**Kick-off: single-use cell strainer funnel, 40 µm grade, 500 mL**

Cell culture labs filter suspensions through small strainers held over a bottle, a few millilitres at a time. They want a sterile strainer funnel that screws onto their own bottle and takes half a litre at once. We plan 50,000 a year.

**Use**
- Passes single cells up to 30 µm and holds back clumps above 50 µm. Retained matter can be recovered by turning the funnel over and flushing it backwards.
- Holds 500 mL with at least 8 mm of free wall above. Marks every 25 mL from 100 mL up, readable from two sides, within 5% at 500 mL.
- A full cup of clean buffer drains by gravity within two minutes.
- Works with a lab pump at up to 25 kPa of suction. A wrongly set pump, 75 kPa, must not shatter it.
- Can be closed and topped up by that suction from a vessel 300 mm below. Opens and shuts with one gloved hand, 30 N at most.
- No drops to the pump, no dust into the bottle.
- Stands upright on a bench when empty.

**Fits**
- GL45 bottle neck, DIN 168: 45 x 4 mm right-hand thread, 30 mm mouth bore, 24 mm neck. Tight at 2 N m by hand.
- Hoses of 6 to 9 mm bore, pushed on with up to 35 N and dragging sideways with up to 8 N.

**Limits**
- Within 120 x 140 x 170 mm for the pouch, and under 130 g, so that a small bottle stays steady.
- Watery liquids, 4 to 40 °C, gamma sterilised, used once. No glue where the sample runs.
- Factory cost €2.50 before pouch and sterilising.

**Maker**
We mould laboratory plastics. We have no two-shot press, and two people with bench fixtures must do the assembly.

# The design

## What the half litre and the pump ask for

A full cup stands about 78 mm over the mesh, which gives 1000 x 9.81 x 0.078 = 0.77 kPa. That drives the gravity case. The pump gives 25 kPa, and 75 kPa by mistake, so suction sizes the walls. The working loads set for the design leave a margin over the brief: 30 kPa, 40 N along a hose and 10 N across one. Lifting liquid 300 mm takes only 2.9 kPa, but it needs a closed cup that doesn't leak. The bottle also has to lose air as it fills, so two separate ways must pass through its 30 mm mouth.

## A wide cup over a shallow dish

The cup is 98 mm across at the top and 86.8 mm high. An 80 mm cup with the same wall would need 109 mm of liquid. With the 73 mm taken up below the mesh and above the liquid, it would stand 182 mm high, over the 170 mm allowed. The wide cup also leaves room for an open mesh 72 mm across.

Cup and base could be one moulding, with the mesh sealed in from above. Its edge would then be held on one face only, and a backward flush could peel it. I split them at the mesh: a blue base below, a clear cup above, and the mesh's edge trapped between. The split also lets the cup be clear and polished while the base carries thread, ribs and port.

## Material under gamma and a cost ceiling

Base, cup and lid are medical polystyrene. It is clear and stiff, and stands gamma. Polycarbonate is tougher, but its resin costs more, and the stresses below don't call for it. The cup's wall is 1.8 mm. At 2.5 mm it would add about 17 g, and the product would pass 130 g.

Under outside pressure the cup's risk is buckling. With E = 3 GPa, 0.92 x 3000 x (1.8/48)^2.5 x 48/80 gives about 0.45 MPa, six times the mistaken 75 kPa.

## Holding a 0.1 mm mesh without glue

The mesh is woven PET with 40 µm openings, 76.8 mm across. It lies on 72 ribs, 1 mm wide at the top. Only 18 of them belong to the long group that crosses the well, so the channels stay open toward the middle. The ribs cover about a fifth of the open disc. The largest bare spot is the middle, about 18 mm across.

The outer 2.4 mm of the mesh is heat-sealed to a flat land. A ridge 0.4 mm high stands just outside it. The cup's inner lip comes down on this ridge and is welded by ultrasound: the cup sinks 0.3 mm, its foot lands on the flange, and the lip squeezes the mesh by 0.03 mm. A spigot on the base centres the cup and traps flash outside the seam. At 2 N m the seam carries 2000/38.9 = 51 N over 171 mm², or 0.3 MPa.

## Two ways through one bottle mouth

Liquid runs down to a stem of 8 mm bore. At full head the ideal flow is 1.24 m/s x 50 mm² = 62 mL/s, so the stem doesn't set the draining time. Air leaves through a 3.6 mm hole beside the stem, then through a duct that crosses the dish under the mesh to a side port. The stem ends about 15 mm below the air hole, to keep drops out of the pump's stream. It also ends 3 mm inside the collar's mouth, so the funnel stands on its collar.

A bought cellulose acetate fibre plug, 5 x 10 mm, sits in the duct behind the port's socket and stops dust. In the side connector it would come away when that is pulled to vent, and the air would bypass it. The seat narrows to 4.5 mm and grips the plug. If the plug is blocked at 75 kPa, friction has to hold 0.075 x 16 = 1.2 N. Should it slip, the connector's narrower tip catches it.

The collar has twelve sides for grip and a 45.3 x 4 mm thread. A 2 mm PE foam gasket is stretched over a guide ring 28.6 mm across, which enters the 30 mm mouth with 0.7 mm all round.

## A lid that seals softly and opens by hand

A hard skirt on a hard rim would leak or jam, since both diameters vary by ±0.25 mm. A soft lip moulded onto the lid needs a two-shot press. So a separate silicone ring clips over the cup's rim. Its thin lip stands 0.25 mm beyond the skirt's bore and folds as the lid goes on. In most sets the fold lies between 0.02 and 0.48 mm. In the loosest the lip misses the skirt. A land on top of the ring stops the lid, and suction seals it there too.

The lid is 2.4 mm thick at the edge and 5 mm at the hub. By the flat-plate formula, doubled for the centre hole, 75 kPa gives 2 x 1.24 x 0.075 x (48.4/5)² = 17 MPa at the hub. Polystyrene breaks at 35 to 45 MPa. But this sum takes 5 mm throughout. The thinner edge throws more bending onto the hub, so the stress there is higher and has to be worked out for the tapered plate. A hub of 4 mm would save about 3 g but reach 27 MPa, and for a brittle plastic that margin is thin. A plate of 2.4 mm throughout would reach 76 MPa and break.

## One connector for both hoses

Pump and supply use the same HDPE connector, so one mould serves both. Five steps from 7 to 10.8 mm take the hoses. The shank narrows by 0.06 mm per mm and locks in its socket by friction. Moulding it into lid and port would save two pieces, but the user could no longer pull it to vent the bottle, and the long barb would need its own steel in both moulds.

## How the pieces are made

At 50,000 a year, moulds pay for base, cup, lid, connector and ring.
- **Base:** a sleeve unscrews from the thread, which runs out in the roof so that the sleeve can leave. One slide forms the port.
- **Cup:** the wall leans 2° and draws easily. Two slides engrave the scales and their figures.
- **Lid:** it is fed at the thick hub, so the melt runs from thick to thin.
- **Connector:** it parts at the shoulder, so no seam crosses barb or taper.
- **Ring:** it is pressed in silicone and stripped off its core, with the parting at its foot, away from the seal.
- **Mesh and gasket:** both are plain rounds, cut on steel-rule dies.

## Order of assembly

1. Lay the mesh on the base and heat-seal it.
2. Set the cup on, with either key rib over the base's nub, and weld. This puts one scale over the port and one opposite.
3. Press the ring onto the rim.
4. Push the plug into the port, down to the step in the duct, and a connector after it.
5. Press on the lid, then its connector.
6. Turn the funnel over and press in the gasket.
7. Leak-test.

Two people, at 1,700 hours a year each, together have about 4 minutes of work for each funnel. The steps have yet to be timed against that.

## Check against the brief

- **Straining, 30 and 50 µm:** met by 40 ± 4 µm openings.
- **Backward flush:** to be tested; the edge is held on both faces.
- **500 mL and free wall:** met, 9.5 mm.
- **Scale:** met. Marks run from 75 mL on two sides, and ±0.25 mm on the diameter shifts the volume by about 0.5%. Figures 4.2 mm high stand at every 100 mL, since the user would otherwise have to count up to 18 marks.
- **Draining in two minutes:** to be tested. Mesh and plug set the time, and a wetted plug slows it, even with the side connector pulled.
- **25 kPa and 75 kPa:** the cup holds by calculation, six times over at 75 kPa. The lid isn't shown to hold, since its 17 MPa is for an even plate; if the tapered one proves too weak, it must become thicker. The lid, the base and the bare middle of a blocked mesh are to be tested.
- **Top-up from 300 mm:** to be tested. The pump has ample suction, but in the loosest fit the lid lies free until suction seals it.
- **Lid within 30 N:** missed in tight fits, which are estimated at up to 40 N; nominal size takes about 20 N. The very tightest may also roll the ring off the rim. Even 20 N lifts the 1.2 N funnel, and a light bottle with it, so for one-handed opening the lid needs a tab that the thumb can push up while the fingers hold the cup. The ring's lip must become longer and thinner, to open below 30 N yet grip the loosest skirt; its form has to be worked out.
- **No drops, no dust:** missed for dust when the lid's connector has no hose; the rest is to be tested. The 15 mm drop and the plug serve this. The plug stays in the port when the side connector is pulled, so venting air passes it too. It sits only about 7 mm from the air hole, where drops may reach it sooner. Its grip in the seat is to be tested as well. The lid's connector has no filter, and dust finer than 40 µm passes the mesh; it needs a filtered cap for when no hose is on.
- **Stands on a bench:** met, on a collar 49 mm across its flats.
- **GL45, tight at 2 N m:** the thread fits; the seal is to be tested.
- **Hoses:** the steps suit 6 to 9 mm bores. 8 N sideways gives about 9 MPa in the shank, under HDPE's yield stress of 20 MPa or more. The 35 N push is to be tested, and so is whether a loose lid stays seated under the sideways drag before suction holds it. In the loosest fit it can't: 8 N x 32 mm = 256 N mm tips the lid, and its weight resists with 0.3 N x 48 mm = 14 N mm. There the lip's grip must make up the rest.
- **Size:** met, 105 x 122 x 152 mm.
- **Mass:** met, 118 g.
- **Liquids, temperature, gamma:** the materials suit them; to be tested after irradiation.
- **No glue:** met; the joints are welded, pressed or clipped.
- **€2.50:** not costed; pieces and labour have to be priced before release. Polystyrene, the shared connector, die-cut rounds and glue-free joints serve it.

Two limits remain. The lid is for suction only, since a feed at about 2.5 kPa lifts it, and less does so in loose fits. There is also no valve: once the cup is empty, air breaks through the mesh and the vacuum falls away.

The model that follows doesn't have the ring's new lip, the lid's tab or the filtered cap yet. All four steps hold up its release:

1. Work out the tapered lid's stress, and prove the lid at 75 kPa.
2. Try the ring's lip in the tightest and loosest sets.
3. Time the draining with a dry and a wetted plug, and check that the plug stays in its seat at 75 kPa.
4. Time the assembly, and price pieces and labour against the €2.50.

design.py (build123d, millimetres) builds the pieces and their assembly, and ends with product, the parts list, where each made piece names the folder of its shop programs. Its other words: bodies: what moves as one, the first standing still; joins: how the copies of a body hold; joints: a tree, each at 0 in the pose drawn; holds_by: the pair that keeps a setting, or hand, or load; loose: taken away before the rest moves; order: each copy with the way it comes from, and how far; show: about six seconds of the product at work; bends: pressed aside as the other moves; yearly: how many are made in a year; spec: the ratings, loads, sizes and flows of such a product; tolerances: datums, sizes and fits that matter, by piece.

FILE: design.py
"""Bottle-top cell strainer funnel, 40 um, 500 mL."""
from math import cos, degrees, pi, radians, sin, tan

from build123d import *


DRAFT = 0.6  # degrees, on long bores and the collar
LEAN = tan(radians(DRAFT))
EASE = 0.05  # the draft of a short wall, in mm
PLAY, LEAD_IN = 0.2, 0.5

# Base: its origin is the middle of the collar's mouth
COLLAR_R, COLLAR_SIDES = 25.5, 12
THREAD_D, THREAD_PITCH, THREAD_LEAD_IN = 45.3, 4, 0.6  # GL45 cap, DIN 168
THREAD_START_Z = 6.5  # the plain mouth squares the collar on the neck; two turns then close it
ROOF_Z, BASE_WALL = 19, 1.8  # the roof is the gasket's seat; the thread runs out in it, so that its core can unscrew
GUIDE_R, GUIDE_WALL, GUIDE_H = 14.3, 1.3, 3.8  # enters the GL45 neck's bore of 30
GUIDE_NOSE, GUIDE_NOSE_H = 0.7, 1.5  # cone that opens the gasket, and leads into the neck
STEM_BORE_R, STEM_WALL, STEM_END_Z, STEM_TOP_Z = 4, 1.4, 3, 19.6
WELL_R, WELL_FLOOR_Z, WELL_EDGE_Z, CHANNEL_END_Z = 22.8, 21, 27.2, 29.4  # the floor falls to the stem
FLANGE_R, FLANGE_Z, FLANGE_T = 42.5, 28.5, 2.7
MESH_Z, OPEN_R = 30, 36
SPIGOT_R, SPIGOT_WALL, SPIGOT_TOP_Z = 41, 1.3, 33.8  # locates the funnel's foot
DIRECTOR_R, DIRECTOR_W, DIRECTOR_H = 38.9, 0.7, 0.4  # energy director round the mesh: its melt seals the cup and embeds the mesh's edge
NUB_R, NUB_W = 45, 3
RIB_COUNT, RIB_W, RIB_DRAFT = 72, 1, 1  # the width is that under the mesh
RIB_STARTS = (9, 31, WELL_R + BASE_WALL, 31)  # inner ends of one group of ribs; only the first crosses the well
PORT_Z, PORT_END, PORT_R, PORT_BLEND = 22.5, 41, 4.8, 0.8
PORT_WEB_W, PORT_SOCKET_L = 2, 10.5  # the socket takes the loosest shank, and leaves room for the plug behind it
DUCT_R, DUCT_WALL, DUCT_GAP = 2, 1.5, 2  # air duct over the roof, and the channel beside it
AIR_HOLE_R, AIR_HOLE_AT = 1.8, 10.8

# Mesh and gasket
MESH_R, MESH_T, MESH_PINCH = 38.4, 0.1, 0.03  # sealed to the flat land outside OPEN_R, and squeezed there by the welded funnel
GASKET_R, GASKET_BORE_R, GASKET_T = 21.1, 13.9, 2  # passes the thread's crests, is stretched over the guide ring, and seals on the GL45 lip

# Funnel: its origin is the middle of its foot
WELD_SINK = 0.3  # the funnel is drawn standing on the director; welding sinks it so far, until its foot lands on the flange
FUNNEL_H, FUNNEL_WALL, FUNNEL_TAPER = 86.8, 1.8, tan(radians(2))
FOOT_H, STEP_R, STEP_H, KNEE_R, KNEE_H = 2.5, 44, 4.5, 46.3, 8
PINCH_R, PINCH_H = 37.7, 3.8  # inner lip that covers the mesh's edge and takes the weld; the horn bears on the ledge over it
LIP_OUT, LIP_H, LIP_RAMP, RIM_EDGE = 0.55, 1.5, 0.5, 0.3  # catch of the rim ring, and the edges that lead the ring on
GATE_SINK = 0.55  # depth of the gate's flat in the lip, under the rim ring
KEY_R, KEY_W, KEY_H = 44, 2, 5
TICKS_ML, LONG_TICK_ML = range(75, 501, 25), 50
TICK_LONG, TICK_SHORT, TICK_W, TICK_RISE = 16, 8, 0.6, 0.2
FIGURES_ML, FIGURE_AT, FIGURE_PITCH = range(100, 501, 100), 9.8, 3.4  # they stand beside the long ticks
FIGURE_W, FIGURE_H = 1.8, 3.6  # between the middles of the outer strokes
# The figures' strokes as (x0, z0, x1, z1), in widths and half heights
STROKES = {"0": [(0, 0, 0, 2), (1, 0, 1, 2), (0, 0, 1, 0), (0, 2, 1, 2)],
           "1": [(1, 0, 1, 2)],
           "2": [(0, 2, 1, 2), (1, 1, 1, 2), (0, 1, 1, 1), (0, 0, 0, 1), (0, 0, 1, 0)],
           "3": [(1, 0, 1, 2), (0, 0, 1, 0), (0, 1, 1, 1), (0, 2, 1, 2)],
           "4": [(1, 0, 1, 2), (0, 1, 1, 1), (0, 1, 0, 2)],
           "5": [(0, 2, 1, 2), (0, 1, 0, 2), (0, 1, 1, 1), (1, 0, 1, 1), (0, 0, 1, 0)]}

# Rim ring: its origin is level with the funnel's rim
RING_R, RING_BORE_R, RING_TOP, RING_DROP = 50.6, 46.3, 1.5, 2.8
RING_SHOULDER, RING_FOOT = 1.2, 0.6  # radii of its outer edges
RING_PINCH, RING_MOUTH_H = 0.15, 0.8  # both legs pinch the funnel's wall, which so sets the ring's diameter
STOP_R, STOP_W, STOP_H = 48.4, 1.4, 0.2  # land over the funnel's rim: the lid stops on it, and suction seals it there
SEAL_DROP, SEAL_SLOPE = 1.8, 50  # the shoulder runs out in a short lip, which folds down in the lid's skirt
SEAL_ROOT_R, SEAL_ROOT_T, SEAL_TIP_T = 50.4, 0.5, 0.25  # leaves room for the folded lip in the tightest skirt
SEAL_FOLD = 0.25  # how far the lip stands beyond the skirt's bore; it seals and holds the lid from 0.02 to 0.48

# Lid: its origin is the middle of its ceiling's edge
LID_R, LID_T, SKIRT_H, SKIRT_WALL, LID_TURN = 52.5, 2.4, 5.5, 1.3, -30
HUB_T, HUB_R, CEILING_R = 5, 12, 45  # the plate thickens from the ceiling's flat edge to the hub, to bear three times the suction
LID_RIM_W, LID_RIM_H = 1.6, 0.3
SKIRT_LEAD_H = 1.6
PIP_COUNT, PIP_AT, PIP_R, PIP_H = 3, 39.5, 2.2, 0.3
GATE_AT = 9  # pip for the sprue, on the hub behind the connector
FIELD_W, FIELD_FRONT, FIELD_R, FIELD_CORNER, FIELD_DEPTH = 60, 21, 46.5, 4, 0.2
SOCKET_R, SOCKET_H, SOCKET_BLEND = 4.8, 5, 2  # hangs under the plate, and ends short of the skirt's edge

# Hose connector: its origin is the middle of its shoulder
STEP_DS, STEP_L, STEP_TAPER = (10.8, 9.8, 8.8, 7.9, 7), 5, 0.3  # barb for hoses of 6 to 9 bore
SHANK_D, SHANK_L, SHANK_TAPER, WEDGE = 7.4, 11.5, 0.06, 0.05  # self-locking taper and its interference, on the diameter
NOSE_L, NOSE_IN = 0.5, 0.2  # leads the shank in
BORE_D, PLUG_SEAT_D, TIP_L = 4, 4.5, 1  # the plug's seat is in the port; the bore has a spare one behind its narrower tip, to catch a plug that slips
LID_GAP, PORT_GAP = 4.5, 3.5  # the shoulder stays clear, so that the loosest taper still wedges
PLUG_D, PLUG_L = 5, 10  # before it is squeezed into the bore

COLLAR_FLAT = COLLAR_R * cos(pi / COLLAR_SIDES)
PORT_MOUTH = Location((0, -PORT_END, PORT_Z), (-90, 0, 0))  # its z points into the collar
FOOT_Z = FLANGE_Z + FLANGE_T + WELD_SINK
RIM_R, RIM_Z = KNEE_R + (FUNNEL_H - KNEE_H) * FUNNEL_TAPER, FOOT_Z + FUNNEL_H
LIP_R = RIM_R + LIP_OUT
GATE_FLAT = LIP_R - GATE_SINK
LID_Z, SKIRT_BORE_R = RIM_Z + RING_TOP + STOP_H, LID_R - SKIRT_WALL
BARB_L = STEP_L * len(STEP_DS)
PLUG_SEAT_Z = BARB_L - TIP_L
PLUG_AT = PORT_SOCKET_L + 1  # the plug's outer end, from the port's mouth
TOP_SHOULDER_Z, SIDE_SHOULDER_Y = LID_Z + LID_T + LID_GAP, -PORT_END - PORT_GAP
# The funnel's inside as (r, z), from the mesh up to the knee
FOOT_INSIDE = [(PINCH_R, MESH_Z + MESH_T - MESH_PINCH + WELD_SINK - FOOT_Z), (PINCH_R + 2 * EASE, PINCH_H),
               (STEP_R - FUNNEL_WALL, STEP_H + FUNNEL_WALL / 2), (KNEE_R - FUNNEL_WALL, KNEE_H + FUNNEL_WALL / 3)]
# The funnel's rim, measured from its top: out under the lip and over to the inside. The rim ring's channel has the same form
RIM = [(LIP_R - EASE, -LIP_H), (LIP_R, -LIP_RAMP), (LIP_R - RIM_EDGE, 0), (RIM_R - FUNNEL_WALL, 0, RIM_EDGE)]


def half_section(*corners):
    """A section to revolve about Z. A corner is (r, z) or (r, z, fillet radius)."""
    with BuildSketch(Plane.XZ) as section:
        Polygon(*[corner[:2] for corner in corners], align=None)
        for r, z, radius in (corner for corner in corners if len(corner) == 3):
            fillet(section.vertices().sort_by_distance((r, z, 0))[0], radius)
    return section.sketch


def socket_r(from_shoulder):
    """Radius of a connector's socket, so far from the seated connector's shoulder."""
    return (SHANK_D - WEDGE - SHANK_TAPER * from_shoulder) / 2


def wall_r(z):
    """Outside radius of the funnel's cup."""
    return KNEE_R + (z - KNEE_H) * FUNNEL_TAPER


def level(ml):
    """Height in the funnel of the surface of so many mL."""
    foot = sum(pi * (z1 - z0) * (r0 * r0 + r0 * r1 + r1 * r1) / 3 for (r0, z0), (r1, z1) in zip(FOOT_INSIDE, FOOT_INSIDE[1:]))
    r, z = FOOT_INSIDE[-1]
    return z + ((r ** 3 + 3 * FUNNEL_TAPER * (1000 * ml - foot) / pi) ** (1 / 3) - r) / FUNNEL_TAPER


def figures():
    """The front scale's figures. Their sides run along Y, so that the mould's slide can leave them."""
    bottom, top = level(FIGURES_ML[0]) - FIGURE_H, level(FIGURES_ML[-1]) + FIGURE_H
    with BuildPart() as raised:
        with BuildSketch(Plane.XZ):
            for ml in FIGURES_ML:
                for k, digit in enumerate(str(ml)):
                    for x0, z0, x1, z1 in STROKES[digit]:
                        with Locations((FIGURE_AT + k * FIGURE_PITCH + (x0 + x1) * FIGURE_W / 2, level(ml) + (z0 + z1 - 2) * FIGURE_H / 4)):
                            Rectangle((x1 - x0) * FIGURE_W + TICK_W, (z1 - z0) * FIGURE_H / 2 + TICK_W)
        extrude(amount=RIM_R)
        # Leaves only a thin shell of them, at the cup's outside
        revolve(half_section((0, 0), (2 * RIM_R, 0), (2 * RIM_R, top), (wall_r(top) + TICK_RISE, top),
                             (wall_r(bottom) + TICK_RISE, bottom), (wall_r(bottom) - TICK_RISE, bottom),
                             (wall_r(top) - TICK_RISE, top), (0, top)), Axis.Z, mode=Mode.SUBTRACT)
    return raised.part.solids()


def port_bore():
    """The side port's taper socket, the plug's seat behind it, and the air duct that continues them."""
    seat_end, duct_end = PLUG_AT + PLUG_L, PORT_END - AIR_HOLE_AT + DUCT_R
    with BuildPart() as bore:
        revolve(half_section((0, 0), (socket_r(PORT_GAP) + LEAD_IN, 0), (socket_r(PORT_GAP + LEAD_IN), LEAD_IN),
                             (socket_r(PORT_GAP + PORT_SOCKET_L), PORT_SOCKET_L, 0.5), (PLUG_SEAT_D / 2 + PLUG_L * LEAN, PLUG_AT),
                             (PLUG_SEAT_D / 2, seat_end), (DUCT_R + (duct_end - seat_end) * LEAN, seat_end),
                             (DUCT_R, duct_end, 1.5), (0, duct_end)), Axis.Z)
    return PORT_MOUTH * bore.part


def air_hole():
    """Opens the air duct into the bottle, inside the guide ring."""
    start = STEM_TOP_Z - BASE_WALL
    with BuildPart() as hole:
        with BuildSketch(Plane.XY.offset(start)):
            with Locations((0, -AIR_HOLE_AT)):
                Circle(AIR_HOLE_R)
        extrude(amount=PORT_Z - start, taper=1)
    return hole.part


def drain():
    """The room under the mesh: channels between the ribs, the well and the stem's bore."""
    duct_half, rib_root = DUCT_R + DUCT_WALL, RIB_W + 2 * (MESH_Z - ROOF_Z) * tan(radians(RIB_DRAFT))
    with BuildPart() as duct:
        with BuildSketch(Plane.XY.offset(ROOF_Z)):
            SlotCenterPoint((0, -WELL_R), (0, -AIR_HOLE_AT), 2 * duct_half)
        extrude(amount=PORT_Z + duct_half - ROOF_Z, taper=1)
        fillet(duct.edges().group_by(Axis.Z)[-1], 2.5)
    with BuildPart() as room:
        revolve(half_section((0, STEM_END_Z), (STEM_BORE_R, STEM_END_Z), (STEM_BORE_R + (STEM_TOP_Z - STEM_END_Z) * LEAN, STEM_TOP_Z, 1),
                             (WELL_R, WELL_FLOOR_Z, 1), (WELL_R + 3 * EASE, WELL_EDGE_Z, 1.5), (OPEN_R - 4 * EASE, CHANNEL_END_Z),
                             (OPEN_R, MESH_Z), (0, MESH_Z)), Axis.Z)
        add(duct.part, mode=Mode.SUBTRACT)
        with BuildSketch(Plane.XY.offset(ROOF_Z)):
            for k in range(RIB_COUNT):
                angle, start = 360 * k / RIB_COUNT, RIB_STARTS[k % len(RIB_STARTS)]
                x, y = sin(radians(angle)), -cos(radians(angle))
                if k and y < 0 and start < WELL_R:
                    start = max(start, (duct_half + DUCT_GAP) / abs(x))  # keeps a channel open beside the duct
                middle = (start + MESH_R) / 2
                with Locations((middle * x, middle * y)):
                    SlotOverall(MESH_R - start, rib_root, rotation=angle - 90)
        extrude(amount=MESH_Z - ROOF_Z, taper=RIB_DRAFT, mode=Mode.SUBTRACT)
    return room.part


def make_base():
    thread_r, stem_r, guide_z = THREAD_D / 2, STEM_BORE_R + STEM_WALL, ROOF_Z - GUIDE_H
    dish_z, flange_top = WELL_EDGE_Z - BASE_WALL, FLANGE_Z + FLANGE_T
    spigot_in = SPIGOT_R - SPIGOT_WALL
    port_l = PORT_END - COLLAR_FLAT
    port_root_r = PORT_R + port_l * LEAN
    with BuildPart() as base:
        # Twelve-sided collar
        for z in (0, FLANGE_Z):
            with BuildSketch(Plane.XY.offset(z)):
                RegularPolygon(COLLAR_R + z * LEAN, COLLAR_SIDES, rotation=180 / COLLAR_SIDES)
        loft(ruled=True)
        # Dish, flange, spigot, and the mesh's land with the energy director
        revolve(half_section((0, dish_z), (WELL_R, dish_z), (spigot_in, FLANGE_Z), (FLANGE_R, FLANGE_Z),
                             (FLANGE_R - EASE, flange_top), (SPIGOT_R, flange_top, 0.2), (SPIGOT_R - EASE, SPIGOT_TOP_Z, 0.2),
                             (spigot_in + EASE + LEAD_IN, SPIGOT_TOP_Z), (spigot_in + EASE, SPIGOT_TOP_Z - LEAD_IN), (spigot_in, MESH_Z),
                             (DIRECTOR_R + DIRECTOR_W / 2, MESH_Z), (DIRECTOR_R, MESH_Z + DIRECTOR_H),
                             (DIRECTOR_R - DIRECTOR_W / 2, MESH_Z), (0, MESH_Z)), Axis.Z)
        # Nub at the rim
        with BuildSketch(Plane.XY.offset(FLANGE_Z)):
            with Locations((-NUB_R, 0)):
                Rectangle(NUB_R - SPIGOT_R, NUB_W, align=(Align.MIN, Align.CENTER))
        extrude(amount=FLANGE_T, taper=1)
        # Side port, blended into the collar and webbed to the dish
        port = half_section((0, 0), (PORT_R, 0, 0.3), (port_root_r, port_l - PORT_BLEND, 1), (port_root_r + PORT_BLEND, port_l), (0, port_l))
        revolve(PORT_MOUTH * port, Axis(PORT_MOUTH))
        with BuildSketch(Plane.XY.offset(PORT_Z)):
            with Locations((0, -WELL_R)):
                Trapezoid(PORT_WEB_W, spigot_in - WELL_R, 90 - DRAFT, rotation=180, align=(Align.CENTER, Align.MIN))
        extrude(amount=FLANGE_Z - PORT_Z)
        # Threaded bore up to the gasket's seat, leaving the guide ring and the stem
        revolve(half_section((0, 0), (thread_r + THREAD_LEAD_IN, 0), (thread_r + EASE, THREAD_LEAD_IN), (thread_r, THREAD_START_Z),
                             (thread_r, ROOF_Z, 0.5), (GUIDE_R, ROOF_Z), (GUIDE_R - EASE, guide_z + GUIDE_NOSE_H), (GUIDE_R - GUIDE_NOSE, guide_z),
                             (GUIDE_R - GUIDE_WALL + EASE, guide_z), (GUIDE_R - GUIDE_WALL, ROOF_Z - LEAD_IN, 0.3),
                             (stem_r + (STEM_TOP_Z - STEM_END_Z) * LEAN, STEM_TOP_Z - BASE_WALL, 0.8), (stem_r, STEM_END_Z), (0, STEM_END_Z)),
                Axis.Z, mode=Mode.SUBTRACT)
        add([drain(), port_bore(), air_hole()], mode=Mode.SUBTRACT)
    return base.part


def make_filter_mesh():
    # Woven PET monofilament; its 40 um openings are not drawn
    with BuildPart() as mesh:
        with BuildSketch():
            Circle(MESH_R)
        extrude(amount=MESH_T)
    return mesh.part


def make_neck_gasket():
    with BuildPart() as gasket:
        with BuildSketch():
            Circle(GASKET_R)
            Circle(GASKET_BORE_R, mode=Mode.SUBTRACT)
        extrude(amount=GASKET_T)
    return gasket.part


def make_funnel():
    groove_in, groove_out = SPIGOT_R - SPIGOT_WALL - PLAY, SPIGOT_R + PLAY
    groove_top, lip_z = SPIGOT_TOP_Z + WELD_SINK + PLAY - FOOT_Z, FUNNEL_H - LIP_H
    pinch, pinch_top, step, knee = FOOT_INSIDE
    rim = [(r, FUNNEL_H + z, *radius) for r, z, *radius in RIM]
    with BuildPart() as funnel:
        # Cup and stepped foot, with a groove for the base's spigot; the groove lies outside the weld and stays dry
        revolve(half_section(pinch, (groove_in - EASE, pinch[1]), (groove_in, groove_top, PLAY), (groove_out - EASE, groove_top, PLAY),
                             (groove_out, 0), (FLANGE_R, 0), (FLANGE_R + 2 * EASE, FOOT_H, 0.8), (STEP_R - 0.3, FOOT_H + 0.8, 1),
                             (STEP_R, STEP_H, 1.5), (KNEE_R, KNEE_H, 4), (wall_r(lip_z), lip_z), *rim,
                             (*knee, 2.5), (*step, 3), (*pinch_top, 1)), Axis.Z)
        # A flat on the lip sinks the gate, so that its vestige stays clear of the rim ring
        with BuildSketch(Plane.YZ.offset(-GATE_FLAT)):
            with Locations((0, FUNNEL_H)):
                Rectangle(RIM_R, 4 * LIP_H)
        extrude(amount=-2 * GATE_SINK, mode=Mode.SUBTRACT)
        # Two opposite key ribs; either stands over the base's nub
        with BuildSketch():
            with PolarLocations(KEY_R, 2):
                RectangleRounded(KEY_R - groove_out - PLAY, KEY_W, 0.8, align=(Align.MAX, Align.CENTER))
        extrude(amount=KEY_H, taper=-1)
        # Two opposite scales of raised ticks, engraved in the mould's two slides
        ticks = []
        for ml in TICKS_ML:
            z = level(ml)
            r = wall_r(z)
            arc = degrees((TICK_SHORT if ml % LONG_TICK_ML else TICK_LONG) / r)
            ridge = half_section((r - TICK_RISE, z - TICK_W * 5 / 6), (r + TICK_RISE, z - TICK_W / 6),
                                 (r + TICK_RISE, z + TICK_W / 6), (r - TICK_RISE, z + TICK_W * 5 / 6))
            tick = revolve(ridge, Axis.Z, arc, mode=Mode.PRIVATE)
            ticks += [tick.rotate(Axis.Z, side - arc / 2) for side in (-90, 90)]
        # The same figures stand beside both scales
        add(ticks + [figure.rotate(Axis.Z, turn) for figure in figures() for turn in (0, 180)])
    return funnel.part


def make_rim_ring():
    pinch_z, slope = RING_MOUTH_H - RING_DROP, radians(SEAL_SLOPE)
    crest_r, crest_z = SKIRT_BORE_R - EASE / 2 + SEAL_FOLD, RING_TOP - SEAL_DROP
    root_z = crest_z + (crest_r - SEAL_ROOT_R) * tan(slope) - SEAL_ROOT_T / cos(slope)
    leg, hook = wall_r(FUNNEL_H + pinch_z) - FUNNEL_WALL + RING_PINCH, wall_r(FUNNEL_H + pinch_z) - RING_PINCH
    seal = [(SEAL_ROOT_R, root_z, 0.15), (crest_r - SEAL_TIP_T * sin(slope), crest_z - SEAL_TIP_T * cos(slope)),
            (crest_r, crest_z), (crest_r - SEAL_DROP / tan(slope), RING_TOP, RING_SHOULDER)]
    stop = [(STOP_R + STOP_W / 2 + STOP_H, RING_TOP), (STOP_R + STOP_W / 2, RING_TOP + STOP_H),
            (STOP_R - STOP_W / 2, RING_TOP + STOP_H), (STOP_R - STOP_W / 2 - STOP_H, RING_TOP)]
    with BuildPart() as ring:
        # A rounded bead with the lid's seal; its channel has a flared mouth, and hooks under the funnel's lip
        revolve(half_section((RING_BORE_R, -RING_DROP), (leg - LEAD_IN, -RING_DROP), (leg, pinch_z), *RIM[::-1], (hook, -LIP_H), (hook, pinch_z),
                             (hook + LEAD_IN + EASE, -RING_DROP), (RING_R, -RING_DROP, RING_FOOT), *seal, *stop,
                             (RING_BORE_R, RING_TOP, 1)), Axis.Z)
    return ring.part


def make_lid():
    rim_top, rim_in, hub_z = LID_T + LID_RIM_H, LID_R - LID_RIM_W, LID_T - HUB_T
    with BuildPart() as lid:
        # The connector's taper socket, plate, skirt and raised rim
        revolve(half_section((socket_r(LID_GAP) + LEAD_IN, LID_T), (socket_r(LID_GAP + LEAD_IN), LID_T - LEAD_IN),
                             (socket_r(LID_GAP + LID_T + SOCKET_H), -SOCKET_H), (SOCKET_R - 4 * EASE, -SOCKET_H),
                             (SOCKET_R, hub_z, SOCKET_BLEND), (HUB_R, hub_z), (CEILING_R, 0), (SKIRT_BORE_R - EASE, 0, 0.6),
                             (SKIRT_BORE_R, SKIRT_LEAD_H - SKIRT_H), (SKIRT_BORE_R + LEAD_IN, -SKIRT_H, 0.3), (LID_R, -SKIRT_H),
                             (LID_R - 3 * EASE, rim_top, 0.7), (rim_in, rim_top), (rim_in - LID_RIM_H, LID_T)), Axis.Z)
        # Pips
        with BuildSketch(Plane.XY.offset(LID_T)):
            with PolarLocations(PIP_AT, PIP_COUNT, start_angle=-90):
                Circle(PIP_R)
            with Locations((0, GATE_AT)):
                Circle(PIP_R)
        extrude(amount=PIP_H, taper=50)
        # Polished field in the frosted top; the frosting itself is not drawn
        with BuildSketch(Plane.XY.offset(LID_T)) as field:
            Circle(FIELD_R)
            with Locations((0, FIELD_FRONT)):
                Rectangle(FIELD_W, FIELD_R, align=(Align.CENTER, Align.MIN), mode=Mode.INTERSECT)
            fillet(field.vertices(), FIELD_CORNER)
        extrude(amount=-FIELD_DEPTH, mode=Mode.SUBTRACT)
    return lid.part


def make_hose_connector():
    nose_r = (SHANK_D - SHANK_TAPER * (SHANK_L - NOSE_L)) / 2
    steps = [corner for k, d in enumerate(STEP_DS) for corner in ((d / 2, k * STEP_L), ((d - STEP_TAPER) / 2, (k + 1) * STEP_L))]
    with BuildPart() as connector:
        # Taper shank, five steps, and a bore that narrows to the spare plug seat behind the tip
        revolve(half_section((PLUG_SEAT_D / 2 + (PLUG_SEAT_Z + SHANK_L) * LEAN, -SHANK_L), (nose_r - NOSE_IN, -SHANK_L),
                             (nose_r, NOSE_L - SHANK_L), (SHANK_D / 2, 0, 0.4), *steps[:-1], (*steps[-1], 0.4),
                             (BORE_D / 2 + EASE, BARB_L, 0.4), (BORE_D / 2, PLUG_SEAT_Z), (PLUG_SEAT_D / 2, PLUG_SEAT_Z)), Axis.Z)
    return connector.part


def make_filter_plug():
    with BuildPart() as plug:
        with BuildSketch():
            Circle(PLUG_D / 2)
        extrude(amount=PLUG_L)
    return plug.part


if __name__ == "__main__":
    connector = make_hose_connector()
    side_port = Location((0, SIDE_SHOULDER_Y, PORT_Z), (90, 0, 0))
    assembly = Compound(children=[
        Location((0, 0, 0)) * make_base(),  # Base-1
        Location((0, 0, MESH_Z)) * make_filter_mesh(),  # Filter mesh-1
        Location((0, 0, FOOT_Z)) * make_funnel(),  # Funnel-1
        Location((0, 0, ROOF_Z - GASKET_T)) * make_neck_gasket(),  # Neck gasket-1
        Location((0, 0, RIM_Z)) * make_rim_ring(),  # Rim ring-1
        Location((0, 0, LID_Z), (0, 0, LID_TURN)) * make_lid(),  # Lid-1
        side_port * connector,  # Hose connector-1
        Location((0, 0, TOP_SHOULDER_Z)) * connector,  # Hose connector-2
        PORT_MOUTH * Location((0, 0, PLUG_AT)) * make_filter_plug(),  # Filter plug-1
    ])

LID_LIFT, PULL_OUT, SUCTION_BAR = 30, 20, 0.3
TAPER_BAND, SEAL_BAND = [-0.05, 0.05], [-0.25, 0.25]  # on the diameter; with 0.15 on the ring's section, the seal's fold scatters by 0.23
SIDE_TIP, TOP_TIP = [0, SIDE_SHOULDER_Y - BARB_L, PORT_Z], [0, 0, TOP_SHOULDER_Z + BARB_L]
ON_COLLAR = {"mate": "GL45 neck", "grip": "Base-1", "at": [COLLAR_FLAT, 0, ROOF_Z / 2], "hold": "bottle",
             "by": ["Neck gasket-1", "thread friction"], "source": "worked"}
ON_SIDE_CONNECTOR = {"joint": "side connector", "grip": "Hose connector-1", "at": [STEP_DS[0] / 2, SIDE_SHOULDER_Y - STEP_L / 2, PORT_Z],
                     "hold": "Base-1", "by": [["Hose connector-1", "Base-1"]], "source": "worked"}
ON_LID = {"joint": "lid", "grip": "Lid-1", "at": [LID_R, 0, LID_Z - SKIRT_H / 2], "hold": "Funnel-1",
          "by": [["Lid-1", "Rim ring-1"]], "source": "worked"}

product = {
    "name": "Bottle-top cell strainer funnel, 40 um, 500 mL",
    "yearly": 50000,
    "pieces": {
        "Base": {"folder": "base", "material": "PS medical", "finish": "#3f8fc4 plastic",
                 "threads": [{"male": False, "d": THREAD_D, "pitch": THREAD_PITCH,
                              "from": [0, 0, THREAD_START_Z], "to": [0, 0, ROOF_Z]}]},
        # Woven PET, 40 um, white and see-through
        "Filter mesh": {"folder": "filter_mesh", "material": "fabric", "finish": "frosted clear"},
        "Funnel": {"folder": "funnel", "material": "PS medical", "finish": "clear"},
        # Closed-cell PE foam, which the bottle's lip squeezes by a third
        "Neck gasket": {"folder": "neck_gasket", "material": "foam", "finish": "white plastic"},
        # Matt white silicone of Shore A 70, a hardness that the material's name can't give; the lid's forces hold for it
        "Rim ring": {"folder": "rim_ring", "material": "silicone", "finish": "white plastic"},
        "Lid": {"folder": "lid", "material": "PS medical", "finish": "frosted clear"},
        "Hose connector": {"folder": "hose_connector", "material": "HDPE", "finish": "white plastic"},
        "Filter plug": {"bought": "cellulose acetate fibre filter plug 5 x 10", "material": "felt", "finish": "#cfc98a plastic", "grams": 0.03},
    },
    "bodies": {"strainer": ["Base-1"], "lid": ["Lid-1"], "side connector": ["Hose connector-1"],
               "lid connector": ["Hose connector-2"]},
    "joins": [["Filter mesh-1", "Base-1", "weld"],  # heat-sealed all round: the base's PS melts into the weave, the PET doesn't melt
              ["Funnel-1", "Base-1", "weld"],  # ultrasonic, all round
              ["Neck gasket-1", "Base-1", "press"], ["Rim ring-1", "Funnel-1", "snap"], ["Filter plug-1", "Base-1", "press"]],
    # Lid and connectors also turn freely as they are pushed on; the collar's screw has no joint, since its bottle is not drawn
    "joints": [
        {"name": "lid", "type": "slide", "on": "strainer", "moves": "lid", "at": [0, 0, LID_Z], "axis": [0, 0, 1],
         "range": [0, LID_LIFT], "loose": True, "holds_by": ["Lid-1", "Rim ring-1"]},
        {"name": "side connector", "type": "slide", "on": "strainer", "moves": "side connector", "at": [0, -PORT_END, PORT_Z],
         "axis": [0, -1, 0], "range": [0, PULL_OUT], "loose": True, "holds_by": ["Hose connector-1", "Base-1"]},
        {"name": "lid connector", "type": "slide", "on": "lid", "moves": "lid connector", "at": [0, 0, LID_Z], "axis": [0, 0, 1],
         "range": [0, PULL_OUT], "loose": True, "holds_by": ["Hose connector-2", "Lid-1"]},
    ],
    "bends": [["Rim ring-1", "Lid-1"]],  # the skirt folds the ring's lip down
    "order": [
        {"put": ["Base-1"]},
        {"put": ["Filter mesh-1"], "from": [0, 0, 1], "travel": 10},
        {"put": ["Funnel-1"], "from": [0, 0, 1], "travel": 10},
        {"put": ["Rim ring-1"], "from": [0, 0, 1], "travel": 10},
        {"put": ["Filter plug-1"], "from": [0, -1, 0], "travel": 30},
        {"put": ["Hose connector-1"], "from": [0, -1, 0], "travel": PULL_OUT},
        {"put": ["Lid-1"], "from": [0, 0, 1], "travel": LID_LIFT},
        {"put": ["Hose connector-2"], "from": [0, 0, 1], "travel": PULL_OUT},
        {"put": ["Neck gasket-1"], "from": [0, 0, -1], "travel": 25},
    ],
    "show": [{"move": {"lid": LID_LIFT}, "seconds": 1.2}, {"move": {"lid": 0}, "seconds": 1.2},
             {"move": {"lid connector": PULL_OUT}, "seconds": 0.9}, {"move": {"lid connector": 0}, "seconds": 0.9},
             {"move": {"side connector": PULL_OUT}, "seconds": 0.9}, {"move": {"side connector": 0}, "seconds": 0.9}],
    "tolerances": {"Base": {"datums": [[0, GASKET_R - 2, ROOF_Z], [0, THREAD_D / 2, ROOF_Z / 2]],
                            "features": [{"at": [socket_r(PORT_GAP + 4), 4 - PORT_END, PORT_Z], "size": TAPER_BAND}]},
                   "Lid": {"features": [{"at": [socket_r(LID_GAP + LID_T), 0, 0], "size": TAPER_BAND},
                                        {"at": [SKIRT_BORE_R - EASE / 2, 0, -SKIRT_LEAD_H], "size": SEAL_BAND}]},
                   "Hose connector": {"features": [{"at": [(SHANK_D - SHANK_TAPER * SHANK_L / 2) / 2, 0, -SHANK_L / 2], "size": TAPER_BAND}]},
                   "Funnel": {"datums": [[0, PINCH_R + 0.5, FOOT_INSIDE[0][1]], [0, SPIGOT_R + PLAY, 0.5]],
                              "features": [{"at": [0, LIP_R - EASE / 2, FUNNEL_H - 2 * LIP_RAMP], "size": SEAL_BAND}]}},
    "spec": {
        "size": [105, 122, 152], "grams": 118,
        "mates": [["Base-1", "GL45 cap"]],
        "wetted": ["Funnel-1", "Filter mesh-1", "Base-1", "Lid-1", "Rim ring-1", "Hose connector-2", "Neck gasket-1"],
        "meets": ["water"], "range_c": [4, 40], "celsius": [4, 40], "bar": SUCTION_BAR,
        # The pressure is suction, so it bears on cup and lid from outside; overpressure only lifts the lid
        "loads": [{"in": "Funnel-1", "bar": SUCTION_BAR}, {"in": "Lid-1", "bar": SUCTION_BAR},
                  {"on": "Hose connector-1", "newtons": 40, "way": [0, 1, 0], "at": SIDE_TIP},
                  {"on": "Hose connector-2", "newtons": 40, "way": [0, 0, -1], "at": TOP_TIP},
                  {"on": "Hose connector-2", "newtons": 10, "way": [1, 0, 0], "at": TOP_TIP}],
        "flows": [{"of": "water", "bar": SUCTION_BAR, "in": [0, 0, TOP_TIP[2] - 1], "out": [0, 0, STEM_END_Z + 1], "bore": 4},
                  {"of": "air", "bar": SUCTION_BAR, "in": [0, -AIR_HOLE_AT, ROOF_Z], "out": [0, SIDE_TIP[1] + 0.5, PORT_Z], "bore": 3}],
        "acts": [
            {"act": "lift", "mate": "bench", "from": 0, "to": 100, "grip": "Funnel-1", "at": [wall_r(FUNNEL_H / 2), 0, FOOT_Z + FUNNEL_H / 2],
             "by": ["weight"], "curve": [[0, 1.2], [100, 1.2]], "source": "worked"},
            {"act": "screw cap on", **ON_COLLAR, "from": 0, "to": 720, "curve": [[0, 20], [655, 40], [690, 600], [720, 1500]]},
            {"act": "seat side connector", **ON_SIDE_CONNECTOR, "from": PULL_OUT, "to": 0, "curve": [[PULL_OUT, 0], [0.8, 0.2], [0, 30]]},
            # The hand grips the hose, which is not drawn, and pushes it on here
            {"act": "hose on barb", "mate": "hose, 6 mm bore", "from": 0, "to": 10, "grip": "Hose connector-1", "at": SIDE_TIP, "hold": "Base-1",
             "by": ["hose stretch"], "curve": [[0, 0], [1, 8], [5, 14], [6, 24], [10, 35]], "source": "worked"},
            {"act": "lift lid to fill", **ON_LID, "from": 0, "to": LID_LIFT, "curve": [[0, 0.3], [0.8, 21], [1.7, 15], [2, 19], [3.2, 19], [3.4, 0.3], [LID_LIFT, 0.3]]},
            {"act": "seat lid connector", "joint": "lid connector", "from": PULL_OUT, "to": 0, "grip": "Hose connector-2",
             "at": [STEP_DS[0] / 2, 0, TOP_SHOULDER_Z + STEP_L / 2], "hold": "Lid-1", "by": [["Hose connector-2", "Lid-1"]],
             "curve": [[PULL_OUT, 0], [0.8, 0.2], [0, 28]], "source": "worked"},
            {"act": "press lid shut", **ON_LID, "from": LID_LIFT, "to": 0, "curve": [[LID_LIFT, -0.3], [2.8, -0.3], [1.8, 8], [1.5, 6], [0.1, 6], [0, 20]]},
            {"act": "pull side connector to vent", **ON_SIDE_CONNECTOR, "from": 0, "to": PULL_OUT, "curve": [[0, 20], [0.8, 0.2], [PULL_OUT, 0]]},
            {"act": "screw cap off", **ON_COLLAR, "from": 720, "to": 0, "curve": [[720, 800], [690, 300], [655, 40], [0, 20]]},
        ],
    },
}
